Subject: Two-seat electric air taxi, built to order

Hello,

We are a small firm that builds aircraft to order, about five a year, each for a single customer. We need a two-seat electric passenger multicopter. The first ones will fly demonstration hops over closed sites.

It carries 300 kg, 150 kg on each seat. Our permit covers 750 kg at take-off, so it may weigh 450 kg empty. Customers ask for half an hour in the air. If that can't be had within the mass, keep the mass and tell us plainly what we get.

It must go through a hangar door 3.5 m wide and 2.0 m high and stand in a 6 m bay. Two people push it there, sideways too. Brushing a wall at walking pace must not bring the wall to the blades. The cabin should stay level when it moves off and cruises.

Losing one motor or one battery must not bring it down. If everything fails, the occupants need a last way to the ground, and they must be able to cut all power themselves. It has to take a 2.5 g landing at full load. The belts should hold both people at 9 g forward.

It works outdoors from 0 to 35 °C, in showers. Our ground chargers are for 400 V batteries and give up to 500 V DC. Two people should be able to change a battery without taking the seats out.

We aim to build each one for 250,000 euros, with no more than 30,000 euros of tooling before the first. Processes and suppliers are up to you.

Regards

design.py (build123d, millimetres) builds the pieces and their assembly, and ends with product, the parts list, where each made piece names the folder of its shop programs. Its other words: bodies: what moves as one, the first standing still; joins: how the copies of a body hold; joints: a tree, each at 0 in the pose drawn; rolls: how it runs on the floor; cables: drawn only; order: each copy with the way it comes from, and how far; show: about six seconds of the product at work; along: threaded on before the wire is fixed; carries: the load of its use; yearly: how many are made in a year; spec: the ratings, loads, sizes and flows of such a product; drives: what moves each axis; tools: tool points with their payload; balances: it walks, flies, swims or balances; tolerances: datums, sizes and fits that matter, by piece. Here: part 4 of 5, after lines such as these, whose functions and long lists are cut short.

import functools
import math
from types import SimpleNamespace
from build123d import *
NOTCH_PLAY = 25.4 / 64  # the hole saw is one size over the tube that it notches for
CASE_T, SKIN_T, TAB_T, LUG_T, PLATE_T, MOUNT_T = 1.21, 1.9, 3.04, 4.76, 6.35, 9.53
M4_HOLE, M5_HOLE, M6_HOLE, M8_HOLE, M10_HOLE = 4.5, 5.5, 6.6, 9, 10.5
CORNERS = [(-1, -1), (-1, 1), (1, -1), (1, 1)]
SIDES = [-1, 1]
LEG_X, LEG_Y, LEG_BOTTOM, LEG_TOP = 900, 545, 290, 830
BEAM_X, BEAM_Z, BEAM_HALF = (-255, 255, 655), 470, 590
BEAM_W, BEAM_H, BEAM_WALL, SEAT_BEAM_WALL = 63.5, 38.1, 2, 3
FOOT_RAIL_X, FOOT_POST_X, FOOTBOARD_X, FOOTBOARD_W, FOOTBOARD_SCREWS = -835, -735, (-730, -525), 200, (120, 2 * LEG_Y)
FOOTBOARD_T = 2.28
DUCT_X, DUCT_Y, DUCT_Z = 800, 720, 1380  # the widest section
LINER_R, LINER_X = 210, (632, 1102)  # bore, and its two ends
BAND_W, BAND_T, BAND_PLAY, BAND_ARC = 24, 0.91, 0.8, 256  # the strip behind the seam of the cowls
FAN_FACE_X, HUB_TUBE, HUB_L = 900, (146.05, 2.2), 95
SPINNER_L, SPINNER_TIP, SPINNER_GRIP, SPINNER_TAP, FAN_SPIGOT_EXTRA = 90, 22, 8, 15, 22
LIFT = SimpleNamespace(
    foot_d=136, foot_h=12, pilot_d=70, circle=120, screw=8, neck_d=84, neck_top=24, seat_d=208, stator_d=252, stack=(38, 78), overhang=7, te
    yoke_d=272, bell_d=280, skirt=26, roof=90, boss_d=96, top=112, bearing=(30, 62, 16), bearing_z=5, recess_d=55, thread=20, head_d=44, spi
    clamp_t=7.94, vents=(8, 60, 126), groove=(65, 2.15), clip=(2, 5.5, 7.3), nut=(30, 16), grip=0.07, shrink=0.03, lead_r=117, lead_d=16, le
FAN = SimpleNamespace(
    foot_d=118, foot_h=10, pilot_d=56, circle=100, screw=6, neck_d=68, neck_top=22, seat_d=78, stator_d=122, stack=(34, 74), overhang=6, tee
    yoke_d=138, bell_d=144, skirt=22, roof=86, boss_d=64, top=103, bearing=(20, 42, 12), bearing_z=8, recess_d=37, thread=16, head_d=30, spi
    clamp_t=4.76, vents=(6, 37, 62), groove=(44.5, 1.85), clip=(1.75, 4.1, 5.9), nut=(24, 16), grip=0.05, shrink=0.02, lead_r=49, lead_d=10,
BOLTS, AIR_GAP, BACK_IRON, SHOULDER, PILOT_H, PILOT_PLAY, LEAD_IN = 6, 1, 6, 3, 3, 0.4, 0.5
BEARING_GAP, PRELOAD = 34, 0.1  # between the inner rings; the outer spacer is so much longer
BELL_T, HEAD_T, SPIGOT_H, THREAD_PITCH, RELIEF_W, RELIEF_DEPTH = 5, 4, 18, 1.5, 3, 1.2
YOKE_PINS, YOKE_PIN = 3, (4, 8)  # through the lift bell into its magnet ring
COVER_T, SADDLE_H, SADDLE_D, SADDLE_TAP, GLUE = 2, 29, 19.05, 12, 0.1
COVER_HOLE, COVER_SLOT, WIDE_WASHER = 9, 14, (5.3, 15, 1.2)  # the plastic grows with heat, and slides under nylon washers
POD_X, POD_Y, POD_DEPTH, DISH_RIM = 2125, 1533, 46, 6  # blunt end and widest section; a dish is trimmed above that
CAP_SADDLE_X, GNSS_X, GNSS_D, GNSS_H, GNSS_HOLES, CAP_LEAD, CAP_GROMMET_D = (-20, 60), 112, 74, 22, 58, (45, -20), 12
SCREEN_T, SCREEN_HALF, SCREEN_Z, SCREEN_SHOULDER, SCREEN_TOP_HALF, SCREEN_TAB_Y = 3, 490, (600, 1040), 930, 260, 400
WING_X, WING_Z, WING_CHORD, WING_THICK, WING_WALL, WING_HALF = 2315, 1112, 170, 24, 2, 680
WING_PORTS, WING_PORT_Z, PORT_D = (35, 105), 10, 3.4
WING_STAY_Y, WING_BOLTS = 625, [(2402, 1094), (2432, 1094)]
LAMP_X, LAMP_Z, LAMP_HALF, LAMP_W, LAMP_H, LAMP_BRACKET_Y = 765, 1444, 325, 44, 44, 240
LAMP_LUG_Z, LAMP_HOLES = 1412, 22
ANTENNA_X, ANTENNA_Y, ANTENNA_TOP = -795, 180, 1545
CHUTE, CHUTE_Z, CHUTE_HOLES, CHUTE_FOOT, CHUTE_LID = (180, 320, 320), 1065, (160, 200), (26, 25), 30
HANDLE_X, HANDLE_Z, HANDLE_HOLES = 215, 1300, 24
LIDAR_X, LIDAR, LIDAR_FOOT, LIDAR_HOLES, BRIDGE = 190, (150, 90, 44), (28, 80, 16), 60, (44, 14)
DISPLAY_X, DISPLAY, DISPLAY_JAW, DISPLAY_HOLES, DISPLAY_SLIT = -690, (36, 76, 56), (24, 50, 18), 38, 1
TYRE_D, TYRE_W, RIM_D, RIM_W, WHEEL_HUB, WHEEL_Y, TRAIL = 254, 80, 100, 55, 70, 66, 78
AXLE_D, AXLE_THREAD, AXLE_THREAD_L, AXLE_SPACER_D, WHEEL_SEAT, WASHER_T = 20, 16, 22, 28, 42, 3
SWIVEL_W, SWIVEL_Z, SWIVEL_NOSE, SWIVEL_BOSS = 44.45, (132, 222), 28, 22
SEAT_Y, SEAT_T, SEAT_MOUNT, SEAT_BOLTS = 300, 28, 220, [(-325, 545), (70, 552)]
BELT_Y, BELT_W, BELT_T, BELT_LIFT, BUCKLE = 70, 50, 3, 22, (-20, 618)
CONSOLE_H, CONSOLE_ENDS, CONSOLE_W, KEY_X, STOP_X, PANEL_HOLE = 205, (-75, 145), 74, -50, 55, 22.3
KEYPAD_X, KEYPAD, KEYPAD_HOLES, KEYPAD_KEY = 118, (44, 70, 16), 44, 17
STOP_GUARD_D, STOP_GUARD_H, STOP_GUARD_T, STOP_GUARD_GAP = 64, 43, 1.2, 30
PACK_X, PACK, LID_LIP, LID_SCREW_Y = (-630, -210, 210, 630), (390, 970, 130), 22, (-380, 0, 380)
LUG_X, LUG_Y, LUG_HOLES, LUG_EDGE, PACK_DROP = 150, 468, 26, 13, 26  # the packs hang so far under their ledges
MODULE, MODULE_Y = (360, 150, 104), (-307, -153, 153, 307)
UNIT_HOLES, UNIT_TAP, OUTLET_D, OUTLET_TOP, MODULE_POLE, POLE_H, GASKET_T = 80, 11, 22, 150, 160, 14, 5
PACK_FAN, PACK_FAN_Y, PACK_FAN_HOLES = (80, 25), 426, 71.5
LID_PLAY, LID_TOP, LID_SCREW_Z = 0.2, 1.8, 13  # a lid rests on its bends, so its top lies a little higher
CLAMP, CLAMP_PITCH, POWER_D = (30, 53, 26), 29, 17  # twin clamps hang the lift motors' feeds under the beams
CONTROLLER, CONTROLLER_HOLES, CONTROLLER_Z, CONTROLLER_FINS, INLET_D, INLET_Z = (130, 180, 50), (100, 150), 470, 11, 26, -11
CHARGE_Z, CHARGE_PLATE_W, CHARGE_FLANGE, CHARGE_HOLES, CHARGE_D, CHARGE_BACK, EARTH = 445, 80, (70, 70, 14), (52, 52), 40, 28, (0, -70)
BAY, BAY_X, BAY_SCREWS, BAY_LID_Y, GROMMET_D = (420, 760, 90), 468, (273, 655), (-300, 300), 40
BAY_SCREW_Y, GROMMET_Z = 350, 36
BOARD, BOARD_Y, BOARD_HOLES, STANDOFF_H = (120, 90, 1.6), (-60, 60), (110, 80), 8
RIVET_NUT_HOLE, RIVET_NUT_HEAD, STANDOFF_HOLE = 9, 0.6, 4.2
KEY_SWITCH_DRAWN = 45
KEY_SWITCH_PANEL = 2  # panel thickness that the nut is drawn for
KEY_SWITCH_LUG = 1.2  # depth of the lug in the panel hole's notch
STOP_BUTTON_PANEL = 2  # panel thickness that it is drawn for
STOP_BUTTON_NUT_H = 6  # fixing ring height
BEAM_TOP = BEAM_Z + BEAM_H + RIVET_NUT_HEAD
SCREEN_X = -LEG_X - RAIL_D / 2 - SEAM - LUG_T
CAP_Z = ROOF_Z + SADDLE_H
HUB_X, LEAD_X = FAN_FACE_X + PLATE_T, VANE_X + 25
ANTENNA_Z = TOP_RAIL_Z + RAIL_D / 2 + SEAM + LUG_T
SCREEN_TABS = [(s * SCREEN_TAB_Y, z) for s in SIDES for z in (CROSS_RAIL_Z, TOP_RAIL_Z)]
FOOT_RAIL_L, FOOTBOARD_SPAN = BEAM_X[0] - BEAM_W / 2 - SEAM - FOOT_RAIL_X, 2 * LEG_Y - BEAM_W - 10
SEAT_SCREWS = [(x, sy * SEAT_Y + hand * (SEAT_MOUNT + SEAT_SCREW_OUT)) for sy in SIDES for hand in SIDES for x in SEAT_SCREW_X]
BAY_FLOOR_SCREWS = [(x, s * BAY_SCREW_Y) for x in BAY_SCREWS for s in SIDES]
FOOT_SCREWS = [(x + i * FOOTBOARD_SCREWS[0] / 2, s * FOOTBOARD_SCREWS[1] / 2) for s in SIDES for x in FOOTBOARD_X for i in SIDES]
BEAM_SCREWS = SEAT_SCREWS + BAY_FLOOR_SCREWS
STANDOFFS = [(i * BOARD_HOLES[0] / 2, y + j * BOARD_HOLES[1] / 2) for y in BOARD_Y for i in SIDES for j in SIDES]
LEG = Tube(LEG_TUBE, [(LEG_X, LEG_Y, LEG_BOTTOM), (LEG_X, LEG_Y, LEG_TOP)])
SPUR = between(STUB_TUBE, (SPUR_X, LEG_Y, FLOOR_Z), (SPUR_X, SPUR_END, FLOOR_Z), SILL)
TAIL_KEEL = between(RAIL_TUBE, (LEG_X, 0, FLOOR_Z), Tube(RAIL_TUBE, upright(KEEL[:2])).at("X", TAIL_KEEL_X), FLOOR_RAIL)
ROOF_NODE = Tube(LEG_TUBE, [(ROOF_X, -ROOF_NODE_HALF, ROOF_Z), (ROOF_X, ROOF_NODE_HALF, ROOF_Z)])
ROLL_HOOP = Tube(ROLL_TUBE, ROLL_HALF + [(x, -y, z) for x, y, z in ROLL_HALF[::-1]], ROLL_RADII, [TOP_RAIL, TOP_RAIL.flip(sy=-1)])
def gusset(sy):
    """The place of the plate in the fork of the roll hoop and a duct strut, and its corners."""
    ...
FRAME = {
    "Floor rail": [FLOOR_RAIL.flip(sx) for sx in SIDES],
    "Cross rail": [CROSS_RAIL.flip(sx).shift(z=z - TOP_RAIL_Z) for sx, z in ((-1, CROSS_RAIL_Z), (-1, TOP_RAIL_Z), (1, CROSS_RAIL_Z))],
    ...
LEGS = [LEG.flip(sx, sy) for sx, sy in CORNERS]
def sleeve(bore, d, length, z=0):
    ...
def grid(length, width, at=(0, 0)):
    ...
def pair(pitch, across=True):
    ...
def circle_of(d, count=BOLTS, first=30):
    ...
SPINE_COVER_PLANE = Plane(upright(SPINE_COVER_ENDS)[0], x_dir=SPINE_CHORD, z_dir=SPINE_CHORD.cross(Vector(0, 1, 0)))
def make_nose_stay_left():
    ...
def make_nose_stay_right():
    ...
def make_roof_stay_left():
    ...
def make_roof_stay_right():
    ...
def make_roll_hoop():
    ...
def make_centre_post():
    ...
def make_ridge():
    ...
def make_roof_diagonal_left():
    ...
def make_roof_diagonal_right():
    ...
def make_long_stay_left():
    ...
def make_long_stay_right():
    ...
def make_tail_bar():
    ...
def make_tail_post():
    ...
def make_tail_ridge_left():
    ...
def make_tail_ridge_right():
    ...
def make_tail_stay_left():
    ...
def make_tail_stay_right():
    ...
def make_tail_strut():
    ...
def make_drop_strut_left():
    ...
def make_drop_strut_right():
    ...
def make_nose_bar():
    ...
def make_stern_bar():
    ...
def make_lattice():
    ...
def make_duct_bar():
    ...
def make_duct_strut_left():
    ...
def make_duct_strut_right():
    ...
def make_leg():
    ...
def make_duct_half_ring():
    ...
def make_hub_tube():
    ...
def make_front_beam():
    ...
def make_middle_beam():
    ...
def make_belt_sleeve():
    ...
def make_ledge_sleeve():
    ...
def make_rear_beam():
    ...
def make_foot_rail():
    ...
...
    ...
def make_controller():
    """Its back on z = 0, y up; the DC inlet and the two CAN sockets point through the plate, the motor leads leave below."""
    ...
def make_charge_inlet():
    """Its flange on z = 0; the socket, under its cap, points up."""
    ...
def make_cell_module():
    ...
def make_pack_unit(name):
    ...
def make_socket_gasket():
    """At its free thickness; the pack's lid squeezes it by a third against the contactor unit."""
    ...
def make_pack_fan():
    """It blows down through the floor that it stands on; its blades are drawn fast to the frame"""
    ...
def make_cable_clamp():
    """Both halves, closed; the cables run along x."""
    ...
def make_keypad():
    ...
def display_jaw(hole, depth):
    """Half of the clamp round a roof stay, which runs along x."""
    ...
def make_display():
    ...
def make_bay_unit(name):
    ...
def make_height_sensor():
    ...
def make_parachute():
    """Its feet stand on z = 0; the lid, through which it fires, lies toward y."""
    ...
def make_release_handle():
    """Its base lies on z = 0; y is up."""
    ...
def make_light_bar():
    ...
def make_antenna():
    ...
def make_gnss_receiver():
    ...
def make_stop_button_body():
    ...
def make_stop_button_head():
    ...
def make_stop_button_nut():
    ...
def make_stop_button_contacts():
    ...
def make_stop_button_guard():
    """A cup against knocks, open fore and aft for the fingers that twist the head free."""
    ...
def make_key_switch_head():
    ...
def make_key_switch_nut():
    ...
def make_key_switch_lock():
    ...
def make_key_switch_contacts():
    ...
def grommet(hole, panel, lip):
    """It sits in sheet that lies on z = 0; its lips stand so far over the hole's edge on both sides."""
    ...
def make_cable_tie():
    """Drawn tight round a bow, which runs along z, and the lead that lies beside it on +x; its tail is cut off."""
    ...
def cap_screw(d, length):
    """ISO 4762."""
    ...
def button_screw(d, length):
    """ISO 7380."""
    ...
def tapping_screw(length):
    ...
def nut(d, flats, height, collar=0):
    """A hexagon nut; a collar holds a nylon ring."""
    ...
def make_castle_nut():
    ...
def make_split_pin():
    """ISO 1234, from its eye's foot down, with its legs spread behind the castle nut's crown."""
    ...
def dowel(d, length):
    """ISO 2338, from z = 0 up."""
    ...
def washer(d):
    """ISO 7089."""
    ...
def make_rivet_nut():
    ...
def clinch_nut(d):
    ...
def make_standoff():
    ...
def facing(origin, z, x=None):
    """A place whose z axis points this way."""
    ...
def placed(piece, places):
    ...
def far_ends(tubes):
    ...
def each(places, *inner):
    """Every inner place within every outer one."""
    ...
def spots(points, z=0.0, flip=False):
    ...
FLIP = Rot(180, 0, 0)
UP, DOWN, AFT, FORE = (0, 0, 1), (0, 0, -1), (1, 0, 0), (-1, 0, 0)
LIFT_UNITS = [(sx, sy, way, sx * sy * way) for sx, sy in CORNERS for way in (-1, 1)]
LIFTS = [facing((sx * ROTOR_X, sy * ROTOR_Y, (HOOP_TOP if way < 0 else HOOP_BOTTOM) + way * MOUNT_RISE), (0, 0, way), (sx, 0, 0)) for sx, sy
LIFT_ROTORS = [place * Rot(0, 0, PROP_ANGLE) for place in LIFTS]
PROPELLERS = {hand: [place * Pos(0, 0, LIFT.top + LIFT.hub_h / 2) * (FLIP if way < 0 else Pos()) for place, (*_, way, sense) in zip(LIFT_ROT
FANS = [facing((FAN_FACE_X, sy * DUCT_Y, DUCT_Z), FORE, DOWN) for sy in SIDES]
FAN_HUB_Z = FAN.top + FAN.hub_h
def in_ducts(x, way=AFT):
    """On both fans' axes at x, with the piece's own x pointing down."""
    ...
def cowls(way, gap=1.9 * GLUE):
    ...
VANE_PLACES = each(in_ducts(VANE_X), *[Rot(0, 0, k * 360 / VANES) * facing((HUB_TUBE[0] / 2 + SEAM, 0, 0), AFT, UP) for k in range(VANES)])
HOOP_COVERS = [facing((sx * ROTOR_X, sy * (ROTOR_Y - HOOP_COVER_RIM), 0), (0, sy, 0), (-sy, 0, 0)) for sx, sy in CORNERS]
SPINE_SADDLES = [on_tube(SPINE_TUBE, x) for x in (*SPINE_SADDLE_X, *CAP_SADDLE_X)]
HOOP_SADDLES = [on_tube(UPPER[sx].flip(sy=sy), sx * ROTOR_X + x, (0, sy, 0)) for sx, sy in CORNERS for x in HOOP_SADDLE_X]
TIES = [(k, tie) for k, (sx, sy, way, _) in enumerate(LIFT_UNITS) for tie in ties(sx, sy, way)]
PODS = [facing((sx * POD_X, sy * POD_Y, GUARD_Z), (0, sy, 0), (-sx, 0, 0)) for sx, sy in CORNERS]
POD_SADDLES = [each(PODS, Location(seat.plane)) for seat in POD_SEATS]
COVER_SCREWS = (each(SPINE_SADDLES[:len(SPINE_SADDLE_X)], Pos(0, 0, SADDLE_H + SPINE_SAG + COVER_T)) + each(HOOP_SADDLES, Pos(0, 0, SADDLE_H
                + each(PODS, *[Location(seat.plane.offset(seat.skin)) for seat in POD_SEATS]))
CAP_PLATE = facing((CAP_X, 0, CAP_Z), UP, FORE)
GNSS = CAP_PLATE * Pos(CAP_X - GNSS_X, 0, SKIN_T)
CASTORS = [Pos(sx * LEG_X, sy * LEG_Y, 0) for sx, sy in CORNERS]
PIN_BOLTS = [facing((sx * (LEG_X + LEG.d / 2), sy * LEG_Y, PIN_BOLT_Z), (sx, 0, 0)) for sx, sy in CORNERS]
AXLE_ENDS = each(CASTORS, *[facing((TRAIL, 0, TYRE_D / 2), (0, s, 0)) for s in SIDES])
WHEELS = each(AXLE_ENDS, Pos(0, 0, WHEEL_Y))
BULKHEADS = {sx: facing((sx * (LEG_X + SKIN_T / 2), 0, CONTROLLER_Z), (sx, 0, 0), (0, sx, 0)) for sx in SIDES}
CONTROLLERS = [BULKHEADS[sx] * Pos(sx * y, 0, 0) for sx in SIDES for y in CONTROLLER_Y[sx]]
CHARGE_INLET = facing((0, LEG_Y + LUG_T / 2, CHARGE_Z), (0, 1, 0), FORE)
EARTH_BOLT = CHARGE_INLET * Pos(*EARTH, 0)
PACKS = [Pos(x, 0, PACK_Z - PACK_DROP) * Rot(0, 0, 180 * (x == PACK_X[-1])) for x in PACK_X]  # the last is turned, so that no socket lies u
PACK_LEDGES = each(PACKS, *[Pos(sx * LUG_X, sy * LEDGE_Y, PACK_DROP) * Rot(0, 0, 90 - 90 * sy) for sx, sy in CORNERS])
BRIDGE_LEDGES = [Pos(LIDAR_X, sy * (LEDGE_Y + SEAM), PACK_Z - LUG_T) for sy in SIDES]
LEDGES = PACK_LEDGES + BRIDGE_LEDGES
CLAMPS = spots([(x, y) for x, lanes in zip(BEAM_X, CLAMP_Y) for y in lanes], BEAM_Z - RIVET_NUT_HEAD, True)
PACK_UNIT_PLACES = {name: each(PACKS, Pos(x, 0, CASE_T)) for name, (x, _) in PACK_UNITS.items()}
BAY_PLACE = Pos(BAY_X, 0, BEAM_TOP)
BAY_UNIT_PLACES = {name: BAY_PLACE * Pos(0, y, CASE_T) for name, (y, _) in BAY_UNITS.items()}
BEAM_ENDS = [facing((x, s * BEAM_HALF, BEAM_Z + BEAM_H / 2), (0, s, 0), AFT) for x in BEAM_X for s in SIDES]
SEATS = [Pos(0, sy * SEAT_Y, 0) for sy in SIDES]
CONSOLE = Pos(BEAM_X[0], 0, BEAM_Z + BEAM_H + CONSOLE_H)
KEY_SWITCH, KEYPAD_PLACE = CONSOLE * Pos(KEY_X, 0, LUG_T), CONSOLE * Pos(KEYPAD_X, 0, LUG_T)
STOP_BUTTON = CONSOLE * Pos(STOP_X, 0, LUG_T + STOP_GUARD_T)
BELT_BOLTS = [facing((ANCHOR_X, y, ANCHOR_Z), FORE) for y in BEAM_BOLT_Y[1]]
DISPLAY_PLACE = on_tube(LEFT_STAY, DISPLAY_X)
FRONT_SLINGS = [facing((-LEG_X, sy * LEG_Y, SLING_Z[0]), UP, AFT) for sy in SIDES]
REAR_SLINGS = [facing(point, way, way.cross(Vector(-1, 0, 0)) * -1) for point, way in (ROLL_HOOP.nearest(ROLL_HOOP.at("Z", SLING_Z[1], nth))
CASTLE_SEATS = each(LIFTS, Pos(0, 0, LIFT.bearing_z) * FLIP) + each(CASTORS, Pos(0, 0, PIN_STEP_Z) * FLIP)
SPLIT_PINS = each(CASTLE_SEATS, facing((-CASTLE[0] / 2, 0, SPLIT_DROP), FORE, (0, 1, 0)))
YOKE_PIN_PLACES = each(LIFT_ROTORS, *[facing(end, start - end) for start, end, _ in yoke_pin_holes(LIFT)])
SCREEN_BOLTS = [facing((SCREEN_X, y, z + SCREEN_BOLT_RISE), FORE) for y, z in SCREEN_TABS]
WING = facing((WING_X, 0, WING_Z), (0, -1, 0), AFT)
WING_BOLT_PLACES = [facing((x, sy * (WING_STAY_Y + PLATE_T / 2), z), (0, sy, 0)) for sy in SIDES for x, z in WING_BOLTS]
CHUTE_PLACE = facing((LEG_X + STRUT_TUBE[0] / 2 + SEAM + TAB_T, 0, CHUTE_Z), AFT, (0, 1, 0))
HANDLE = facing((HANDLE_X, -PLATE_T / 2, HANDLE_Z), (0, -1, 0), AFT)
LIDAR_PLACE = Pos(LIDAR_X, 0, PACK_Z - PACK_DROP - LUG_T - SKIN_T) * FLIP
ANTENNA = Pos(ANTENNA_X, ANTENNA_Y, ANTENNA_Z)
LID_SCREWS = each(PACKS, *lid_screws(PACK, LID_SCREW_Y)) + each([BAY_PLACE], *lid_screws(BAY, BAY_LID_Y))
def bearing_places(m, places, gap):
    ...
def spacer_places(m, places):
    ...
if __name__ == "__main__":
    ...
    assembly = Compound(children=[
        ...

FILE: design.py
        *placed(make_nose_stay_left(), FRAME["Nose stay left"]),  # Nose stay left
        *placed(make_nose_stay_right(), FRAME["Nose stay right"]),  # Nose stay right
        *placed(make_roof_stay_left(), FRAME["Roof stay left"]),  # Roof stay left
        *placed(make_roof_stay_right(), FRAME["Roof stay right"]),  # Roof stay right
        *placed(make_roll_hoop(), FRAME["Roll hoop"]),  # Roll hoop
        *placed(make_centre_post(), FRAME["Centre post"]),  # Centre post
        *placed(make_ridge(), FRAME["Ridge"]),  # Ridge
        *placed(make_roof_diagonal_left(), FRAME["Roof diagonal left"]),  # Roof diagonal left
        *placed(make_roof_diagonal_right(), FRAME["Roof diagonal right"]),  # Roof diagonal right
        *placed(make_long_stay_left(), FRAME["Long stay left"]),  # Long stay left
        *placed(make_long_stay_right(), FRAME["Long stay right"]),  # Long stay right
        *placed(make_tail_bar(), FRAME["Tail bar"]),  # Tail bar
        *placed(make_tail_post(), FRAME["Tail post"]),  # Tail post
        *placed(make_tail_ridge_left(), FRAME["Tail ridge left"]),  # Tail ridge left
        *placed(make_tail_ridge_right(), FRAME["Tail ridge right"]),  # Tail ridge right
        *placed(make_tail_stay_left(), FRAME["Tail stay left"]),  # Tail stay left
        *placed(make_tail_stay_right(), FRAME["Tail stay right"]),  # Tail stay right
        *placed(make_tail_strut(), FRAME["Tail strut"]),  # Tail strut
        *placed(make_drop_strut_left(), FRAME["Drop strut left"]),  # Drop strut left
        *placed(make_drop_strut_right(), FRAME["Drop strut right"]),  # Drop strut right
        *placed(make_nose_bar(), FRAME["Nose bar"]),  # Nose bar
        *placed(make_stern_bar(), FRAME["Stern bar"]),  # Stern bar
        *placed(make_lattice(), FRAME["Lattice"]),  # Lattice
        *placed(make_duct_bar(), FRAME["Duct bar"]),  # Duct bar
        *placed(make_duct_strut_left(), FRAME["Duct strut left"]),  # Duct strut left
        *placed(make_duct_strut_right(), FRAME["Duct strut right"]),  # Duct strut right
        *placed(make_leg(), LEGS),  # Leg
        *placed(tube_plug(LEG), each(CASTORS, Pos(0, 0, LEG_TOP)) + [facing(end, (0, end.Y, 0)) for end in ROOF_NODE.points]),  # Leg plug
        *placed(tube_plug(SPUR), far_ends(FRAME["Spur"])),  # Spur plug
        *placed(tube_plug(TAIL_KEEL), far_ends([TAIL_KEEL])),  # Keel plug
        Pos(BEAM_X[0], 0, BEAM_Z) * make_front_beam(),  # Front beam-1
        Pos(BEAM_X[1], 0, BEAM_Z) * make_middle_beam(),  # Middle beam-1
        *placed(make_belt_sleeve(), each(BELT_BOLTS, Pos(0, 0, -BELT_T) * FLIP)),  # Belt sleeve
        Pos(BEAM_X[2], 0, BEAM_Z) * make_rear_beam(),  # Rear beam-1

        *placed(make_foot_rail(), [Pos(FOOT_RAIL_X + FOOT_RAIL_L / 2, sy * LEG_Y, BEAM_Z) * Rot(0, 0, -90) for sy in SIDES]),  # Foot rail
        CONSOLE * facing((-BEAM_H / 2, 0, -CONSOLE_H / 2), AFT, (0, 1, 0)) * make_console_post(),  # Console post-1
        CONSOLE * make_console_plate(),  # Console plate-1
        *placed(beam_plug(SEAT_BEAM_WALL), BEAM_ENDS[:4]),  # Seat beam plug
        *placed(beam_plug(BEAM_WALL), BEAM_ENDS[4:] + [facing((FOOT_RAIL_X, sy * LEG_Y, BEAM_Z + BEAM_H / 2), FORE, (0, 1, 0)) for sy in SIDES]),  # Beam plug
        *placed(make_rivet_nut(), spots(BEAM_SCREWS + FOOT_SCREWS, BEAM_Z + BEAM_H) + each(CLAMPS, Pos(0, 0, -RIVET_NUT_HEAD))),  # Rivet nut
        *placed(make_ledge(), LEDGES),  # Ledge
        *placed(make_ledge_sleeve(), each(LEDGES, Pos(0, 0, -PACK_DROP))),  # Ledge sleeve
        LIDAR_PLACE * FLIP * make_sensor_bridge(),  # Sensor bridge-1
        CHARGE_INLET * Pos(0, 0, -LUG_T) * make_charge_plate(),  # Charge plate-1
        BULKHEADS[-1] * Pos(0, 0, -SKIN_T) * make_front_controller_plate(),  # Front controller plate-1
        BULKHEADS[1] * Pos(0, 0, -SKIN_T) * make_rear_controller_plate(),  # Rear controller plate-1
        *placed(make_mount_plate(), each(LIFTS, Pos(0, 0, -MOUNT_T))),  # Mount plate
        *placed(make_screen_tab(), [facing((SCREEN_X, y, z), AFT, (0, 1, 0)) for y, z in SCREEN_TABS]),  # Screen tab
        Pos(-LEG_X, ANTENNA_Y, ANTENNA_Z - LUG_T) * make_antenna_tab(),  # Antenna tab-1
        HANDLE * Pos(0, 0, -PLATE_T) * make_handle_tab(),  # Handle tab-1
        CHUTE_PLACE * Pos(0, 0, -TAB_T) * make_parachute_plate(),  # Parachute plate-1
        *placed(make_gusset(), [gusset(sy)[0] for sy in SIDES]),  # Gusset
        *placed(make_lamp_bracket(), [facing((DUCT_X, sy * (LAMP_BRACKET_Y - LUG_T / 2) + LUG_T / 2, DUCT_Z), (0, -1, 0), AFT) for sy in SIDES]),  # Lamp bracket
        Location(wing_stay_plane(-1)) * make_wing_stay_left(),  # Wing stay left-1
        Location(wing_stay_plane(1)) * make_wing_stay_right(),  # Wing stay right-1

        *placed(make_duct_half_ring(), each(cowls(AFT, 0), Rot(0, 0, -90), Rot(0, 0, 90))),  # Duct half ring
        *placed(make_duct_liner(), in_ducts(LINER_X[0])),  # Duct liner
        *placed(make_fan_grille(), in_ducts(LINER_X[0])),  # Fan grille
        *placed(make_vane(), VANE_PLACES),  # Vane
        *placed(make_hub_tube(), in_ducts(HUB_X)),  # Hub tube
        *placed(make_fan_plate(), each(FANS, Pos(0, 0, -PLATE_T))),  # Fan plate
        *placed(make_nose_cowl(), cowls(FORE)),  # Nose cowl
        *placed(make_cowl_band(), each(cowls(AFT, 0), Rot(0, 0, BAND_ARC / 2))),  # Cowl band
        *placed(make_cowl_tape(), cowls(AFT)),  # Cowl tape
        *placed(make_tail_cowl(), cowls(AFT)),  # Tail cowl
        *placed(make_lead_sleeve(), [facing((LEAD_X, sy * DUCT_Y, DUCT_Z), DOWN) for sy in SIDES]),  # Lead sleeve
        *placed(make_tail_cone(), in_ducts(HUB_X + HUB_L)),  # Tail cone

        *placed(make_lift_carrier(), LIFTS),  # Lift carrier
        *placed(stator_core(LIFT), LIFTS),  # Lift stator
        *placed(stator_winding(LIFT), LIFTS),  # Lift winding
        *placed(lead_boot(LIFT), LIFTS),  # Lead boot
        *placed(bearing_ring(LIFT, True), bearing_places(LIFT, LIFTS, BEARING_GAP + PRELOAD)),  # Lift bearing outer ring
        *placed(bearing_ring(LIFT, False), bearing_places(LIFT, LIFTS, BEARING_GAP)),  # Lift bearing inner ring
        *placed(make_lift_outer_spacer(), spacer_places(LIFT, LIFTS)),  # Lift outer spacer
        *placed(make_lift_inner_spacer(), spacer_places(LIFT, LIFTS)),  # Lift inner spacer
        *placed(make_lift_bell_spacer(), each(LIFTS, Pos(0, 0, bearings_top(LIFT)))),  # Lift bell spacer
        *placed(circlip(LIFT), each(LIFTS, Pos(0, 0, clip_z(LIFT)))),  # Lift circlip
        *placed(make_lift_bell(), LIFT_ROTORS),  # Lift bell
        *placed(magnet_ring(LIFT), LIFT_ROTORS),  # Lift magnet rotor
        *placed(dowel(*YOKE_PIN), YOKE_PIN_PLACES),  # Yoke pin
        *placed(make_lift_shaft(), LIFTS),  # Lift shaft
        *placed(make_propeller(-1), PROPELLERS[-1]),  # Propeller CW
        *placed(make_propeller(1), PROPELLERS[1]),  # Propeller CCW
        *placed(make_lift_clamp_plate(), each(LIFT_ROTORS, Pos(0, 0, LIFT.top + LIFT.hub_h))),  # Lift clamp plate
        *placed(cap_screw(8, 55), each(LIFT_ROTORS, *spots(circle_of(LIFT.hub_circle), LIFT.top + LIFT.hub_h + LIFT.clamp_t))),  # Propeller screw, thread lock
        *placed(cap_screw(8, 22), each(LIFTS, *spots(circle_of(LIFT.circle), -MOUNT_T, True))),  # Lift motor screw, thread lock

        *placed(make_fan_carrier(), FANS),  # Fan carrier
        *placed(stator_core(FAN), FANS),  # Fan stator
        *placed(stator_winding(FAN), FANS),  # Fan winding
        *placed(make_fan_lead_boot(), FANS),  # Fan lead boot
        *placed(bearing_ring(FAN, True), bearing_places(FAN, FANS, BEARING_GAP + PRELOAD)),  # Fan bearing outer ring
        *placed(bearing_ring(FAN, False), bearing_places(FAN, FANS, BEARING_GAP)),  # Fan bearing inner ring
        *placed(make_fan_outer_spacer(), spacer_places(FAN, FANS)),  # Fan outer spacer
        *placed(make_fan_inner_spacer(), spacer_places(FAN, FANS)),  # Fan inner spacer
        *placed(make_fan_bell_spacer(), each(FANS, Pos(0, 0, bearings_top(FAN)))),  # Fan bell spacer
        *placed(circlip(FAN), each(FANS, Pos(0, 0, clip_z(FAN)))),  # Fan circlip
        *placed(make_fan_bell(), FANS),  # Fan bell
        *placed(magnet_ring(FAN), FANS),  # Fan magnet rotor
        *placed(make_fan_shaft(), FANS),  # Fan shaft
        FANS[0] * Pos(0, 0, FAN.top + FAN.hub_h / 2) * make_fan_rotor(-1),  # Fan impeller CW-1
        FANS[1] * Pos(0, 0, FAN.top + FAN.hub_h / 2) * make_fan_rotor(1),  # Fan impeller CCW-1
        *placed(make_fan_clamp_plate(), each(FANS, Pos(0, 0, FAN_HUB_Z))),  # Fan clamp plate
        *placed(cap_screw(6, 45), each(FANS, *spots(circle_of(FAN.hub_circle), FAN_HUB_Z + FAN.clamp_t))),  # Impeller screw, thread lock
        *placed(make_spinner(), each(FANS, Pos(0, 0, FAN_HUB_Z))),  # Spinner
        *placed(cap_screw(6, 20), each(FANS, Pos(0, 0, shaft_top(FAN) + SPINNER_GRIP))),  # Spinner screw, thread lock
        *placed(cap_screw(6, 16), each(FANS, *spots(circle_of(FAN.circle), -PLATE_T, True))),  # Fan motor screw, thread lock

        *placed(make_king_pin(), CASTORS),  # King pin
        *placed(cap_screw(8, 55), PIN_BOLTS),  # King pin bolt
        *placed(nut(8, 13, 6.8, 2.4), each(PIN_BOLTS, Pos(0, 0, -LEG.d) * FLIP)),  # Lock nut M8
        *placed(make_swivel_block(), CASTORS),  # Swivel block
        *placed(make_bush(), each(CASTORS, Pos(0, 0, SWIVEL_Z[0]) * FLIP, Pos(0, 0, SWIVEL_Z[1]))),  # Swivel bush
        *placed(make_axle(), AXLE_ENDS[::2]),  # Axle
        *placed(make_axle_spacer(), each(AXLE_ENDS, Pos(0, 0, SWIVEL_W / 2))),  # Axle spacer
        *placed(make_tyre(), WHEELS),  # Tyre
        *placed(make_wheel_rim(), WHEELS),  # Wheel rim
        *placed(make_wheel_bearings(), WHEELS),  # Wheel bearings
        *placed(washer(20), CASTLE_SEATS),  # Washer M20
        *placed(make_castle_nut(), each(CASTLE_SEATS, Pos(0, 0, WASHER_T))),  # Castle nut M20
        *placed(make_split_pin(), SPLIT_PINS),  # Split pin
        *placed(washer(16), each(FANS, Pos(0, 0, FAN.bearing_z) * FLIP) + each(WHEELS, Pos(0, 0, WHEEL_HUB / 2))),  # Washer M16
        *placed(nut(16, *FAN.nut), each(FANS, Pos(0, 0, FAN.bearing_z - WASHER_T) * FLIP) + each(WHEELS, Pos(0, 0, WHEEL_HUB / 2 + WASHER_T))),  # Lock nut M16

        *placed(make_pack_tray(), PACKS),  # Pack tray
        *placed(make_pack_lid(), each(PACKS, Pos(0, 0, PACK[2] + LID_TOP) * FLIP)),  # Pack lid
        *placed(clinch_nut(6), each(PACKS, *spots(LUG_SCREWS, CASE_T)) + each(LEDGES, Pos(0, 0, LUG_T))),  # Clinch nut
        *placed(make_cell_module(), each(PACKS, *[Pos(0, y, CASE_T + GLUE) for y in MODULE_Y])),  # Battery module
        *placed(make_pack_unit("Pack manager"), PACK_UNIT_PLACES["Pack manager"]),  # Pack manager
        *placed(make_pack_unit("Pack contactor"), PACK_UNIT_PLACES["Pack contactor"]),  # Pack contactor
        *placed(make_pack_unit("Pack fuse"), PACK_UNIT_PLACES["Pack fuse"]),  # Pack fuse
        *placed(make_pack_unit("Pack supply"), PACK_UNIT_PLACES["Pack supply"]),  # Pack supply
        *placed(make_socket_gasket(), each(PACK_UNIT_PLACES["Pack contactor"], Pos(0, 0, PACK[2] + LID_TOP - 2 * CASE_T - GASKET_T))),  # Socket gasket
        *placed(make_pack_fan(), each(PACKS, *spots(pair(2 * PACK_FAN_Y), CASE_T))),  # Pack fan
        *placed(button_screw(4, 8), each(PACKS, *spots(PACK_FAN_SCREWS, 0, True))),  # Pack fan screw, thread lock
        *placed(make_pack_lug(), each(PACK_LEDGES, Pos(0, 0, -PACK_DROP - LUG_T))),  # Pack lug
        *placed(button_screw(6, 12), each(PACKS, *spots(LUG_SCREWS, -LUG_T, True))),  # Lug screw, thread lock
        *placed(cap_screw(6, 45), each(PACK_LEDGES, Pos(0, 0, -PACK_DROP - LUG_T) * FLIP) + each(BRIDGE_LEDGES, Pos(0, 0, -PACK_DROP - SKIN_T) * FLIP)),  # Pack screw, thread lock
        *placed(make_cable_clamp(), CLAMPS),  # Cable clamp
        *placed(cap_screw(6, 40), each(CLAMPS, Pos(0, 0, CLAMP[2]))),  # Clamp screw, thread lock
        *placed(make_controller(), CONTROLLERS),  # Motor controller
        CHARGE_INLET * make_charge_inlet(),  # Charge inlet-1
        *placed(button_screw(5, 10), each(CONTROLLERS, *spots(grid(*CONTROLLER_HOLES), -SKIN_T, True))),  # Controller screw, thread lock
        *placed(button_screw(5, 12), each([CHARGE_INLET], *spots(grid(*CHARGE_HOLES), -LUG_T, True))),  # Inlet screw, thread lock
        *placed(make_cable_tie(), [place for _, place in TIES]),  # Cable tie
        BAY_PLACE * make_bay_tray(),  # Bay tray-1
        BAY_PLACE * Pos(0, 0, BAY[2] + LID_TOP) * FLIP * make_bay_lid(),  # Bay lid-1
        *placed(grommet(GROMMET_D, CASE_T, 4), [BAY_PLACE * facing((s * (BAY[0] / 2 - CASE_T), 0, GROMMET_Z), (s, 0, 0)) for s in SIDES]),  # Grommet
        *placed(make_standoff(), each([BAY_PLACE], *spots(STANDOFFS))),  # Standoff
        *placed(make_control_board(), [BAY_PLACE * Pos(0, y, STANDOFF_H) for y in BOARD_Y]),  # Control board
        *placed(cap_screw(3, 6), each([BAY_PLACE], *spots(STANDOFFS, STANDOFF_H + BOARD[2]))),  # Board screw, thread lock
        BAY_UNIT_PLACES["Converter"] * make_bay_unit("Converter"),  # Converter-1
        BAY_UNIT_PLACES["Backup battery"] * make_bay_unit("Backup battery"),  # Backup battery-1
        *placed(button_screw(5, 10), each(sum(PACK_UNIT_PLACES.values(), []), *spots(pair(UNIT_HOLES), -CASE_T, True))
                + each(BAY_UNIT_PLACES.values(), *spots(pair(UNIT_HOLES, False), -CASE_T, True))),  # Unit screw, nylon patch
        KEY_SWITCH * make_key_switch_head(),  # Key switch head-1
        KEY_SWITCH * Rot(0, 0, KEY_SWITCH_DRAWN) * make_key_switch_lock(),  # Key switch lock-1
        KEY_SWITCH * Pos(0, 0, KEY_SWITCH_PANEL - LUG_T) * make_key_switch_nut(),  # Key switch nut-1
        KEY_SWITCH * make_key_switch_contacts(),  # Key switch contacts-1
        *placed(clinch_nut(4), each(LID_SCREWS, Pos(0, 0, -2 * CASE_T - LID_PLAY) * FLIP)),  # Lid nut
        *placed(button_screw(4, 6), LID_SCREWS),  # Lid screw, thread lock

        *placed(make_seat(), SEATS),  # Seat
        *placed(make_harness(), SEATS),  # Harness
        *placed(cap_screw(10, 90), BELT_BOLTS),  # Belt bolt
        *placed(washer(10), each(BELT_BOLTS, Pos(0, 0, -BELT_T - BEAM_W) * FLIP)),  # Washer M10
        *placed(nut(10, 16, 8.4, 3), each(BELT_BOLTS, Pos(0, 0, -BELT_T - BEAM_W - 2) * FLIP)),  # Lock nut M10
        *placed(make_seat_bracket_left(), each(SEATS, Pos(0, -SEAT_MOUNT, BEAM_TOP))),  # Seat bracket left
        *placed(make_seat_bracket_right(), each(SEATS, Pos(0, SEAT_MOUNT, BEAM_TOP))),  # Seat bracket right
        *placed(cap_screw(8, 22), each(SEATS, *[facing((x, s * (SEAT_MOUNT + TAB_T), z), (0, s, 0)) for s in SIDES for x, z in SEAT_BOLTS])),  # Seat screw, thread lock
        *placed(cap_screw(6, 20), spots(SEAT_SCREWS, BEAM_TOP + TAB_T) + spots(BAY_FLOOR_SCREWS, BEAM_TOP + CASE_T)),  # Beam screw, thread lock
        *placed(make_footboard(), [Pos(x, 0, BEAM_TOP) for x in FOOTBOARD_X]),  # Footboard
        *placed(button_screw(6, 20), spots(FOOT_SCREWS, BEAM_TOP + FOOTBOARD_T)),  # Footboard screw, thread lock
        STOP_BUTTON * Pos(0, 0, -STOP_GUARD_T) * make_stop_button_guard(),  # Stop button guard-1
        STOP_BUTTON * make_stop_button_body(),  # Stop button body-1
        STOP_BUTTON * make_stop_button_head(),  # Stop button head-1
        STOP_BUTTON * Pos(0, 0, STOP_BUTTON_PANEL - LUG_T - STOP_GUARD_T) * make_stop_button_nut(),  # Stop button nut-1
        STOP_BUTTON * make_stop_button_contacts(),  # Stop button contacts-1
        KEYPAD_PLACE * make_keypad(),  # Keypad-1
        *placed(button_screw(5, 12), each([KEYPAD_PLACE], *spots(pair(KEYPAD_HOLES), -LUG_T, True))),  # Keypad screw, thread lock
        DISPLAY_PLACE * make_display(),  # Display-1
        DISPLAY_PLACE * FLIP * display_jaw(M5_HOLE, DISPLAY_JAW[2]),  # Display jaw-1
        *placed(cap_screw(5, 30), each([DISPLAY_PLACE], *spots(pair(DISPLAY_HOLES), -DISPLAY_JAW[2], True))),  # Display screw, thread lock
        facing((SCREEN_X - SCREEN_T, 0, SCREEN_Z[0]), AFT, (0, 1, 0)) * make_foot_screen(),  # Foot screen-1
        *placed(sleeve(*WIDE_WASHER), each(SCREEN_BOLTS, Pos(0, 0, SCREEN_T)) + COVER_SCREWS),  # Wide washer
        *placed(button_screw(5, 16), each(SCREEN_BOLTS, Pos(0, 0, SCREEN_T + WIDE_WASHER[2]))),  # Screen bolt
        *placed(button_screw(5, 20), WING_BOLT_PLACES),  # Wing bolt
        *placed(nut(5, 8, 4.7, 1.5), each(SCREEN_BOLTS, Pos(0, 0, -LUG_T) * FLIP) + each(WING_BOLT_PLACES, Pos(0, 0, -PLATE_T - LUG_T) * FLIP)),  # Lock nut M5
        EARTH_BOLT * button_screw(5, 16),  # Earth bolt-1
        EARTH_BOLT * Pos(0, 0, -LUG_T) * FLIP * nut(5, 8, 4.7, 1.5),  # Lock nut M5-9

        Location(SPINE_COVER_PLANE) * make_spine_cover(),  # Spine cover-1
        *placed(make_spine_saddle(), SPINE_SADDLES),  # Spine saddle
        HOOP_COVERS[0] * make_hoop_cover_front_left(),  # Hoop cover front left-1
        HOOP_COVERS[1] * make_hoop_cover_front_right(),  # Hoop cover front right-1
        HOOP_COVERS[2] * make_hoop_cover_rear_left(),  # Hoop cover rear left-1
        HOOP_COVERS[3] * make_hoop_cover_rear_right(),  # Hoop cover rear right-1
        *placed(make_hoop_saddle(), HOOP_SADDLES),  # Hoop saddle
        *placed(button_screw(5, 10), each(COVER_SCREWS, Pos(0, 0, WIDE_WASHER[2]))),  # Cover screw, nylon patch
        *placed(make_pod(), PODS),  # Pod
        *placed(make_pod_nose_saddle(), POD_SADDLES[0]),  # Pod nose saddle
        *placed(make_pod_tail_saddle(), POD_SADDLES[1]),  # Pod tail saddle
        CAP_PLATE * make_cap_plate(),  # Cap plate-1
        *placed(button_screw(5, 10), [Pos(x, 0, CAP_Z + SKIN_T) for x in CAP_SADDLE_X]),  # Cap plate screw, thread lock
        CAP_PLATE * Pos(0, 0, SKIN_T + GLUE - DISH_RIM) * make_roof_cap(),  # Roof cap-1
        CAP_PLATE * Pos(*CAP_LEAD, 0) * grommet(CAP_GROMMET_D, SKIN_T, 2),  # Cap grommet-1
        GNSS * make_gnss_receiver(),  # GNSS receiver-1
        *placed(button_screw(4, 8), each([GNSS], *spots(pair(GNSS_HOLES), -SKIN_T, True))),  # Receiver screw, nylon patch
        WING * make_wing(),  # Wing-1
        *placed(make_wing_lug(), [WING * Pos(0, 0, -sy * (WING_STAY_Y - (PLATE_T + LUG_T) / 2) - LUG_T / 2) for sy in SIDES]),  # Wing lug
        *placed(make_end_plate(), [WING * Pos(0, 0, -sy * (WING_HALF + SKIN_T / 2) - SKIN_T / 2) for sy in SIDES]),  # End plate
        *placed(tapping_screw(19), [facing((WING_X + x, sy * (WING_HALF + SKIN_T), WING_Z + WING_PORT_Z), (0, sy, 0)) for sy in SIDES for x in WING_PORTS]),  # End plate screw
        Pos(LAMP_X, 0, LAMP_Z) * make_light_bar(),  # Light bar-1
        ANTENNA * make_antenna(),  # Antenna-1
        ANTENNA * Pos(0, 0, -LUG_T) * FLIP * nut(8, 13, 6.8, 2.4),  # Lock nut M8-5
        CHUTE_PLACE * make_parachute(),  # Parachute-1
        *placed(button_screw(6, 12), each([CHUTE_PLACE], *spots(grid(*CHUTE_HOLES), -TAB_T, True))),  # Parachute screw, thread lock
        *placed(sling(LEG.d), FRONT_SLINGS),  # Front bridle loop
        *placed(sling(ROLL_HOOP.d), REAR_SLINGS),  # Rear bridle loop
        HANDLE * make_release_handle(),  # Release handle-1
        LIDAR_PLACE * make_height_sensor(),  # Height sensor-1
        *placed(button_screw(5, 12), [facing((LAMP_X + x, sy * (LAMP_BRACKET_Y - LUG_T), LAMP_LUG_Z), (0, -sy, 0)) for sy in SIDES for x, _ in pair(LAMP_HOLES, False)]
                + each([HANDLE], *spots(pair(HANDLE_HOLES, False), -PLATE_T, True)) + each([LIDAR_PLACE], *spots(pair(LIDAR_HOLES), -SKIN_T, True))),  # Fitting screw, nylon patch
    ])


# ================================================================ Product

BLACK, WHITE, ANODISED = "black paint", "white paint", "black anodised"
TUBE, SHEET = "aluminium 6061-T6", "aluminium 5052-H32"


def made(material, finish, *names, **words):
    return {name: {"folder": name.lower().replace(" ", "_"), "material": material, "finish": finish, **words} for name in names}


def standard(code, *names, **words):
    return {name: {"bought": code, **words} for name in names}


def bought(name, material, finish, grams, **words):
    return {"bought": name, "material": material, "finish": finish, "grams": grams, **words}


PITCH = {3: 0.5, 4: 0.7, 5: 0.8, 6: 1, 8: 1.25, 16: THREAD_PITCH, 20: THREAD_PITCH, 22: THREAD_PITCH}


def thread(d, start, end, male=False):
    return {"male": male, "d": d, "pitch": PITCH[d], "from": list(start), "to": list(end)}


def tapped(d, places, depth=UNIT_TAP):
    return [thread(d, (x, y, 0), (x, y, depth)) for x, y in places]


def motor_pieces(kind, m, name, bearing, grams):
    """The pieces of one size of motor; grams are those of core, winding, magnet rotor and a bearing."""
    bore, d, width = m.bearing
    ring = f"deep groove ball bearing {bearing}-2RS C4, {bore} x {d} x {width}"
    return {
        **made(TUBE, ANODISED, f"{kind} carrier", f"{kind} bell", f"{kind} clamp plate"),
        **made(TUBE, "aluminium", f"{kind} inner spacer", f"{kind} bell spacer", f"{kind} outer spacer"),
        **made("alloy steel 42CrMo4", "blackened steel", f"{kind} shaft"),
        f"{kind} stator": bought(f"wound stator of a {name}", "electrical steel", "#3f6b35 paint", grams[0]),
        f"{kind} winding": bought(f"wound stator of a {name}", "copper", "copper", grams[1]),
        f"{kind} magnet rotor": bought(f"magnet rotor of a {name}", "steel", "steel", grams[2]),
        f"{kind} bearing outer ring": bought(ring, "bearing steel", "steel", round(0.7 * grams[3])),
        f"{kind} bearing inner ring": bought(ring, "bearing steel", "steel", round(0.3 * grams[3])),
        f"{kind} circlip": bought(f"bore circlip DIN 472 {d} x {m.clip[0]}, groove {m.groove[0]} x {m.groove[1]}", "spring steel", "blackened spring steel", d // 7, flexible=True),
    }


WHEEL = "tubeless wheel 10 x 3.00-4, 254 x 80, reinforced tyre, alloy rim, bore 20, 250 kg"
SEAT = "composite bucket seat with side mounts and belt slots"
CHUTE_UNIT = "ballistic rescue parachute in a hard case, 750 kg, fired upward, with a four-strap bridle"
BRIDLE = "sewn end loop of an aramid bridle strap 20 x 4, 40 kN, supplied with the parachute"
DISPLAY_UNIT = "display with buzzer for charge, time left and warnings, 12 V 3 W, CAN, with a split clamp for 25.4 mm tube"
STOP = "emergency stop button 22 mm, 40 mm head, twist release, 4 NC"
KEY = "panel key switch 22 mm, 2 positions, maintained, 5 NO, key free only when off"
PIECES = {
    **made(TUBE, BLACK, *FRAME, "Leg", "Front beam", "Middle beam", "Belt sleeve", "Rear beam", "Foot rail", "Console post", "Duct half ring", "Hub tube", "Vane",
           "Mount plate", "Fan plate", "Fan grille", "Ledge", "Ledge sleeve", "Charge plate", "Console plate", "Screen tab", "Antenna tab", "Handle tab", "Lamp bracket", "Wing stay left", "Wing stay right",
           "Spine saddle", "Hoop saddle", "Pod nose saddle", "Pod tail saddle"),
    **made(SHEET, BLACK, "Front controller plate", "Rear controller plate", "Parachute plate", "Duct liner", "Cap plate",
           "Pack tray", "Pack lid", "Bay tray", "Bay lid", "Seat bracket left", "Seat bracket right", "Footboard", "Sensor bridge"),
    **made(SHEET, ANODISED, "Cowl band"),
    **made(SHEET, WHITE, "Gusset", "End plate"),
    **made(TUBE, WHITE, "Wing lug"),
    **made("aluminium 6063-T6", WHITE, "Wing"),
    **made("ASA", "white plastic", "Spine cover", "Hoop cover front left", "Hoop cover front right", "Hoop cover rear left", "Hoop cover rear right", "Pod", "Roof cap"),
    **made("ASA", "black plastic", "Nose cowl", "Tail cowl"),
    **made("PA12", "black plastic", "Spinner", "Tail cone"),
    **made("PC", "clear", "Foot screen"),
    **made("aluminium 7075-T6", "dark grey anodised", "King pin"),
    **made(TUBE, ANODISED, "Swivel block", "Axle spacer", "Pack lug"),
    **made("alloy steel 42CrMo4", "zinc steel", "Axle"),
    **made("FR4", "green", "Control board"),
    **motor_pieces("Lift", LIFT, "frameless brushless outrunner motor 252 x 40, 400 V, 88 N m and 27.5 kW at 3000 rpm, 3700 rpm at most, Hall sensors and thermistor", 6206, (2820, 1280, 1880, 200)),
    **motor_pieces("Fan", FAN, f"frameless brushless outrunner motor 122 x 40, {FAN.poles} poles, 400 V, 15 N m, 11 kW, Hall sensors and thermistor", 6004, (1200, 550, 800, 70)),

    "Propeller CW": bought("carbon propeller 56 x 26 inch, two blades, clockwise", "carbon fibre", "black plastic", 1020),
    "Propeller CCW": bought("carbon propeller 56 x 26 inch, two blades, counter-clockwise", "carbon fibre", "black plastic", 1020),
    "Fan impeller CW": bought("carbon ducted fan impeller 414 mm, seven blades, clockwise", "carbon fibre", "black plastic", 700),
    "Fan impeller CCW": bought("carbon ducted fan impeller 414 mm, seven blades, counter-clockwise", "carbon fibre", "black plastic", 700),
    "Tyre": bought(WHEEL, "rubber", "black rubber", 1000),
    "Wheel rim": bought(WHEEL, "aluminium", "dark grey paint", 330),
    "Wheel bearings": bought(WHEEL, "bearing steel", "steel", 190),
    "Swivel bush": bought("flanged plain bush 30 x 34 x 26, flange 42, plastic", "acetal (POM)", "light grey plastic", 9),
    "Leg plug": bought("ribbed tube end plug for tube 44.45 x 4.5", "LDPE", "black plastic", 9),
    "Spur plug": bought(f"ribbed tube end plug for tube {SPUR.d} x {SPUR.wall}", "LDPE", "black plastic", 4),
    "Keel plug": bought(f"ribbed tube end plug for tube {TAIL_KEEL.d} x {TAIL_KEEL.wall}", "LDPE", "black plastic", 6),
    "Beam plug": bought("ribbed tube end plug for tube 63.5 x 38.1 x 2", "LDPE", "black plastic", 13),
    "Seat beam plug": bought("ribbed tube end plug for tube 63.5 x 38.1 x 3", "LDPE", "black plastic", 13),
    "Grommet": bought("open rubber grommet for a 40 mm hole in 1.2 mm sheet", "rubber EPDM", "black rubber", 7, flexible=True),
    "Cap grommet": bought("rubber grommet for a 12 mm hole, 12 x 8, 2 mm panel", "rubber EPDM", "black rubber", 1, flexible=True),
    "Lead boot": bought("rubber insulating boot for the lift stator's leads, 16 mm, supplied with it", "rubber EPDM", "black rubber", 6),
    "Fan lead boot": bought("rubber insulating boot for the fan stator's socket, 10 mm, supplied with it", "rubber EPDM", "black rubber", 2),
    "Lead sleeve": bought("glass-braided silicone cable sleeving 12 x 14, cut to length", "silicone rubber", "black rubber", 8, flexible=True),
    "Cowl tape": bought("acrylic foam bonding tape 6 x 3, cut to length", "acrylic foam", "black rubber", 15, flexible=True),
    "Socket gasket": bought("foam gasket for the contactor unit's sockets, 5 mm, supplied with it", "EPDM foam", "black rubber", 8),
    "Cable clamp": bought("twin cable clamp for two 17 mm cables, 29 mm apart, one M6 screw", "PP", "black plastic", 24),
    "Cable tie": bought("cable tie 7.6 x 300, nylon, UV-stabilised, 540 N", "PA66", "black plastic", 4),
    "Wide washer": bought("plastic washer M5, 5.3 x 15 x 1.2, wide, nylon", "PA66", "white plastic", 0.2),
    "Seat": bought(SEAT, "carbon fibre and foam", "black fabric", 5500, threads=[thread(8, (x, s * SEAT_MOUNT, z), (x, s * (SEAT_MOUNT - 22), z)) for x, z in SEAT_BOLTS for s in SIDES]),
    "Harness": bought("four-point harness, 50 mm polyester webbing, wrap-round shoulder belts, lap belts with steel end plates for M10", "fabric", "black fabric", 1000, flexible=True),
    "Battery module": bought("lithium-ion power module 27S4P of tabless 21700 cells, 100 V 16 Ah, 38 milliohm, 280 A, 530 A for 5 s, to 80 C, sealed IP67 with air channels, "
                             "insulated plug-in poles, thermistors and balance taps", "PA6-GF30 V0", "#27406b plastic", 7600),
    "Pack manager": bought("battery management and protection unit 108S, sealed, CAN, insulation monitor, enable loop, latching coil driver, two switched fan outputs 12 V 1 A, "
                           "supply enable output, 0.2 mA asleep, woken by the loop or by CAN", "aluminium", "aluminium", 280, threads=tapped(5, pair(UNIT_HOLES))),
    "Pack contactor": bought("sealed contactor unit 500 V 400 A with precharge, 12 V coil, three fused outlets, a charging socket with its own 20 A fuse and relay, and two signal sockets",
                             "PA6-GF30 V0", "black plastic", 800, threads=tapped(5, pair(UNIT_HOLES))),
    "Pack fuse": bought("main fuse 500 V 400 A in its sealed holder", "PA6-GF30 V0", "grey plastic", 260, threads=tapped(5, pair(UNIT_HOLES))),
    "Pack supply": bought("potted isolated DC-DC converter 250-500 V to 12 V 60 W, fused input, remote enable, 0.2 mA when off", "aluminium", "aluminium", 200, threads=tapped(5, pair(UNIT_HOLES))),
    "Pack fan": bought("cooling fan 80 x 80 x 25, 12 V 8 W, IP68, M4 inserts", "PBT", "black plastic", 100, threads=tapped(4, grid(PACK_FAN_HOLES, PACK_FAN_HOLES))),
    "Motor controller": bought("brushless motor controller 500 V 120 A, 200 A peak, two isolated CAN ports, finned case", "aluminium", ANODISED, 1100, threads=tapped(5, grid(*CONTROLLER_HOLES))),
    "Charge inlet": bought("flanged DC charging socket with cap, four fused circuits 500 V 16 A, dead until plugged, CAN interlock", "PA6-GF30 V0", "black plastic", 320, threads=tapped(5, grid(*CHARGE_HOLES))),
    "Keypad": bought("sealed keypad with three lit keys (go, hold, land), 12 V 1 W, CAN", "PA6", "dark grey plastic", 60, threads=tapped(5, pair(KEYPAD_HOLES))),
    "Display": bought(DISPLAY_UNIT, "aluminium", ANODISED, 170, threads=tapped(5, pair(DISPLAY_HOLES), DISPLAY_JAW[2] - 4)),
    "Display jaw": bought(DISPLAY_UNIT, "aluminium", ANODISED, 35),
    "Converter": bought("dual isolated DC-DC converter 250-500 V to 13.8 V 300 W, with a 2 A charging output", "aluminium", "aluminium", 1100, threads=tapped(5, pair(UNIT_HOLES, False))),
    "Backup battery": bought("LiFePO4 backup battery 12.8 V 6 Ah with protection and thermistor", "ABS V0", "dark grey plastic", 850, threads=tapped(5, pair(UNIT_HOLES, False))),
    "Height sensor": bought("laser altimeter with optical flow sensor, 12 V 3 W, CAN", "aluminium", ANODISED, 380, threads=tapped(5, pair(LIDAR_HOLES))),
    "GNSS receiver": bought("GNSS receiver with compass and barometer, 12 V, CAN", "ASA", "black plastic", 70, threads=tapped(4, pair(GNSS_HOLES), 9)),
    "Antenna": bought("telemetry radio in a rod antenna, 12 V, CAN, M8 stud", "glass fibre", "black plastic", 190, threads=[thread(8, (0, 0, 0), (0, 0, -16), True)]),
    "Light bar": bought("amber LED light bar 12 V 18 W", "PC", "#ff8a3c plastic", 750,
                        threads=[thread(5, (x, s * LAMP_BRACKET_Y, LAMP_LUG_Z - LAMP_Z), (x, s * (LAMP_BRACKET_Y + UNIT_TAP), LAMP_LUG_Z - LAMP_Z)) for s in SIDES for x, _ in pair(LAMP_HOLES, False)]),
    "Parachute": bought(CHUTE_UNIT, "glass fibre", "#dfe3e6 plastic", 13800, threads=tapped(6, grid(*CHUTE_HOLES))),
    "Front bridle loop": bought(BRIDLE + ", front", "fabric", "black fabric", 12, flexible=True),
    "Rear bridle loop": bought(BRIDLE + ", rear", "fabric", "black fabric", 10, flexible=True),
    "Release handle": bought("parachute release handle with bracket and two changeover switches", "aluminium", "#e8501e paint", 160, threads=tapped(5, pair(HANDLE_HOLES, False))),
    "Stop button body": bought(STOP, "PA6", "black plastic", 14, threads=[thread(22, (0, 0, -14), (0, 0, -0.5), True)]),
    "Stop button head": bought(STOP, "PA6", "red plastic", 14),
    "Stop button nut": bought(STOP, "PA6", "grey plastic", 4, threads=[thread(22, (0, 0, -STOP_BUTTON_PANEL - STOP_BUTTON_NUT_H), (0, 0, -STOP_BUTTON_PANEL))]),
    "Stop button contacts": bought(STOP, "PA6", "grey plastic", 28),
    "Stop button guard": bought("guard collar for a 22 mm stop button with a 40 mm head", "PA6", "dark grey plastic", 22),
    "Key switch head": bought(KEY, "PA6", "black plastic", 12, threads=[thread(22, (0, 0, -KEY_SWITCH_LUG), (0, 0, -11), True)]),
    "Key switch nut": bought(KEY, "PA6", "grey plastic", 2.5, threads=[thread(22, (0, 0, -KEY_SWITCH_PANEL), (0, 0, -KEY_SWITCH_PANEL - 5))]),
    "Key switch lock": bought(KEY, "zinc alloy", "chrome", 24),
    "Key switch contacts": bought(KEY, "PA6", "grey plastic", 20),
    "Rivet nut": bought("blind rivet nut M6, reduced head, sheet 0.5-3, steel", "zinc steel", "zinc steel", 3.4, threads=[thread(6, (0, 0, -7.4), (0, 0, -13.9))]),
    "Castle nut M20": bought("low castle nut DIN 979 M20 x 1.5", "zinc steel", "zinc steel", 45, threads=tapped(20, [(0, 0)], LIFT.nut[1])),
    "Split pin": bought("split pin 4 x 32 of zinc-plated steel, its legs spread after fitting", "mild steel", "zinc steel", 3.5, set=True),
    "Lock nut M16": bought("all-metal lock nut ISO 10513 M16 x 1.5", "zinc steel", "zinc steel", 36, threads=tapped(16, [(0, 0)], FAN.nut[1])),
    **standard("ISO4762 M10x90", "Belt bolt"),
    **standard("ISO4762 M8x55", "Propeller screw, thread lock", "King pin bolt"),
    **standard("ISO4762 M8x22", "Lift motor screw, thread lock", "Seat screw, thread lock"),
    **standard("ISO4762 M6x45", "Impeller screw, thread lock", "Pack screw, thread lock"),
    **standard("ISO4762 M6x40", "Clamp screw, thread lock"),
    **standard("ISO4762 M6x20", "Spinner screw, thread lock", "Beam screw, thread lock"),
    **standard("ISO4762 M6x16", "Fan motor screw, thread lock"),
    **standard("ISO4762 M5x30", "Display screw, thread lock"),
    **standard("ISO4762 M3x6", "Board screw, thread lock"),
    **standard("ISO7380 M6x12", "Lug screw, thread lock", "Parachute screw, thread lock"),
    **standard("ISO7380 M6x20", "Footboard screw, thread lock"),
    **standard("ISO7380 M5x20", "Wing bolt"),
    **standard("ISO7380 M5x16", "Screen bolt", "Earth bolt"),
    **standard("ISO7380 M5x12", "Fitting screw, nylon patch", "Inlet screw, thread lock", "Keypad screw, thread lock"),
    **standard("ISO7380 M5x10", "Controller screw, thread lock", "Unit screw, nylon patch", "Cap plate screw, thread lock"),
    **standard("ISO7380 M5x10", "Cover screw, nylon patch", finish=WHITE),
    **standard("ISO7380 M4x8", "Receiver screw, nylon patch", "Pack fan screw, thread lock"),
    **standard("ISO7380 M4x6", "Lid screw, thread lock"),
    **standard("TAPPING 4.2x19", "End plate screw"),
    **standard("ISO7040 M8", "Lock nut M8"),
    **standard("ISO7040 M5", "Lock nut M5"),
    **standard("ISO7040 M10", "Lock nut M10"),
    **standard("ISO2338 4x8", "Yoke pin"),
    **standard("ISO7089 M10", "Washer M10"),
    **standard("ISO7089 M20", "Washer M20"),
    **standard("ISO7089 M16", "Washer M16"),
    **standard("CLINCH M6", "Clinch nut"),
    **standard("CLINCH M4", "Lid nut"),
    **standard("STANDOFF M3x8", "Standoff"),
}


def one(piece, *numbers):
    return [f"{piece}-{k}" for k in numbers]


def every(piece, count):
    return one(piece, *range(1, count + 1))


def batch(piece, k, count=1, after=0):
    """The copies of a piece in unit k (from 0), if each unit has count of them and so many others come first."""
    return one(piece, *range(after + k * count + 1, after + (k + 1) * count + 1))


def joined(how, these, those):
    """Each of these to its share of those, or each share of these to one of those."""
    most = max(len(these), len(those))
    return [[these[k * len(these) // most], those[k * len(those) // most], how] for k in range(most)]


LOCKED, PATCHED = ", thread lock", ", nylon patch"  # a liquid lock would crack ASA, ABS and PC
TUBES = {copy: tube for name, tubes in {**FRAME, "Leg": LEGS}.items() for copy, tube in zip(every(name, len(tubes)), tubes)}
BEAMS = ["Front beam-1", "Middle beam-1", "Rear beam-1"]
HOOP_COVER_NAMES = [f"Hoop cover {end} {side}-1" for end in ("front", "rear") for side in ("left", "right")]
CONTROLLER_PLATES = ["Front controller plate-1", "Rear controller plate-1"]
LEDGE_NUTS = batch("Clinch nut", 0, len(LEDGES), 4 * len(LUG_SCREWS))
CLAMP_NUTS = batch("Rivet nut", 0, len(CLAMPS), len(BEAM_SCREWS + FOOT_SCREWS))


def left_right(piece):
    return [f"{piece} left-1", f"{piece} right-1"]


def lands_on(tube, host):
    """Whether one of a tube's ends is notched for this host."""
    ways = [(b - a).normalized() for a, b, d in tube.notches if math.isclose(d, host.d + NOTCH_PLAY)]
    return any(host.distance(end) < 1 and abs(way.dot(host.nearest(end)[1])) > 0.99 for way in ways for end in (tube.points[0], tube.points[-1]))


def motor(kind, k, place, axis, blades):
    """The copies of one motor."""
    lift = kind == "Lift"
    own = lambda piece, count=1: batch(f"{kind} {piece}", k, count)
    size, lock = ("M20", "Castle") if lift else ("M16", "Lock")
    return SimpleNamespace(
        name=f"{kind.lower()} rotor {k + 1}", at=tuple(place.position), axis=axis, carrier=own("carrier"), stator=own("stator") + own("winding"), outer=own("bearing outer ring", 2),
        inner=own("bearing inner ring", 2), outer_spacer=own("outer spacer"), inner_spacers=own("inner spacer") + own("bell spacer"), circlip=own("circlip"), bell=own("bell"), magnets=own("magnet rotor"),
        shaft=own("shaft"), washer=batch(f"Washer {size}", k), nut=batch(f"{lock} nut {size}", k), blades=[blades], clamp=own("clamp plate"),
        hub_screws=batch(("Propeller" if lift else "Impeller") + " screw" + LOCKED, k, BOLTS), screws=batch(f"{kind} motor screw{LOCKED}", k, BOLTS),
        split_pin=batch("Split pin", k) if lift else [], yoke_pins=batch("Yoke pin", k, YOKE_PINS) if lift else [],
        boot=batch("Lead boot" if lift else "Fan lead boot", k), spinner=[] if lift else batch("Spinner", k) + batch("Spinner screw" + LOCKED, k))


SENSES = [sense for *_, sense in LIFT_UNITS]
LIFT_MOTORS = [motor("Lift", k, LIFTS[k], (0, 0, way), f"Propeller {'CCW' if sense > 0 else 'CW'}-{SENSES[:k + 1].count(sense)}") for k, (_, _, way, sense) in enumerate(LIFT_UNITS)]
FAN_MOTORS = [motor("Fan", k, FANS[k], FORE, f"Fan impeller {hand}-1") for k, hand in enumerate(("CW", "CCW"))]
MOTORS = LIFT_MOTORS + FAN_MOTORS
CORNER_NAMES = ["front left", "front right", "rear left", "rear right"]
WHEEL_NAMES = [f"{corner} wheel {k}" for corner in CORNER_NAMES for k in (1, 2)]

BODIES = {
    "frame": [],
    **{m.name: m.bell + m.magnets + m.yoke_pins + m.shaft + m.inner + m.inner_spacers + m.washer + m.nut + m.split_pin + m.blades + m.clamp + m.hub_screws + m.spinner for m in MOTORS},
    **{f"{corner} castor": batch("Swivel block", k) + batch("Swivel bush", k, 2) + batch("Axle", k) + batch("Axle spacer", k, 2) + batch("Wheel bearings", k, 2)
       + batch("Washer M16", k, 2, len(FANS)) + batch("Lock nut M16", k, 2, len(FANS)) for k, corner in enumerate(CORNER_NAMES)},
    **{name: batch("Tyre", k) + batch("Wheel rim", k) for k, name in enumerate(WHEEL_NAMES)},
    "stop button": ["Stop button head-1"],
    "master key": ["Key switch lock-1"],
}

JOINTS = [
    *[{"name": m.name, "type": "hinge", "on": "frame", "moves": m.name, "at": m.at, "axis": (0, 0, sense)} for m, sense in zip(LIFT_MOTORS, SENSES)],
    *[{"name": m.name, "type": "hinge", "on": "frame", "moves": m.name, "at": m.at, "axis": (-hand, 0, 0)} for m, hand in zip(FAN_MOTORS, SIDES)],
    *[{"name": f"{corner} swivel", "type": "hinge", "on": "frame", "moves": f"{corner} castor", "at": (sx * LEG_X, sy * LEG_Y, SWIVEL_Z[1]), "axis": UP} for corner, (sx, sy) in zip(CORNER_NAMES, CORNERS)],
    *[{"name": name, "type": "hinge", "on": f"{CORNER_NAMES[k // 2]} castor", "moves": name, "at": tuple(WHEELS[k].position), "axis": (0, 1, 0)} for k, name in enumerate(WHEEL_NAMES)],
    {"name": "stop button", "type": "slide", "on": "frame", "moves": "stop button", "at": tuple(STOP_BUTTON.position), "axis": DOWN, "range": [0, 5], "holds_by": ["Stop button head-1", "Stop button body-1"]},
    {"name": "master key", "type": "hinge", "on": "frame", "moves": "master key", "at": tuple(KEY_SWITCH.position), "axis": UP, "range": [-90, 0], "holds_by": ["Key switch lock-1", "Key switch head-1"]},
]

# All welds are TIG, made in a jig before the frame is coated. Each tube is welded to the tubes that it is notched for.
# The two mount plates of a hoop are welded last, bolted by their pilots and screw holes to one mandrel that the jig holds upright.
# A duct is welded on a turned plug that fills the liner and carries the fan plate by its pilot.
# The beads, and the 3 mm holes that vent closed tubes, aren't drawn
JOINS = [
    *[[name, other, "weld"] for name, tube in TUBES.items() for other, host in TUBES.items() if host is not tube and lands_on(tube, host)],
    *joined("weld", every("Upper bow", 4), every("Lower bow", 4)),
    *joined("weld", ["Spine-1"], ["Nose keel-1"]),
    *joined("weld", BEAMS, every("Seat post", 6)),
    *joined("weld", every("Belt sleeve", len(BELT_BOLTS)), ["Middle beam-1"]),
    *joined("weld", every("Foot rail", 2), one("Seat post", 7, 8)),
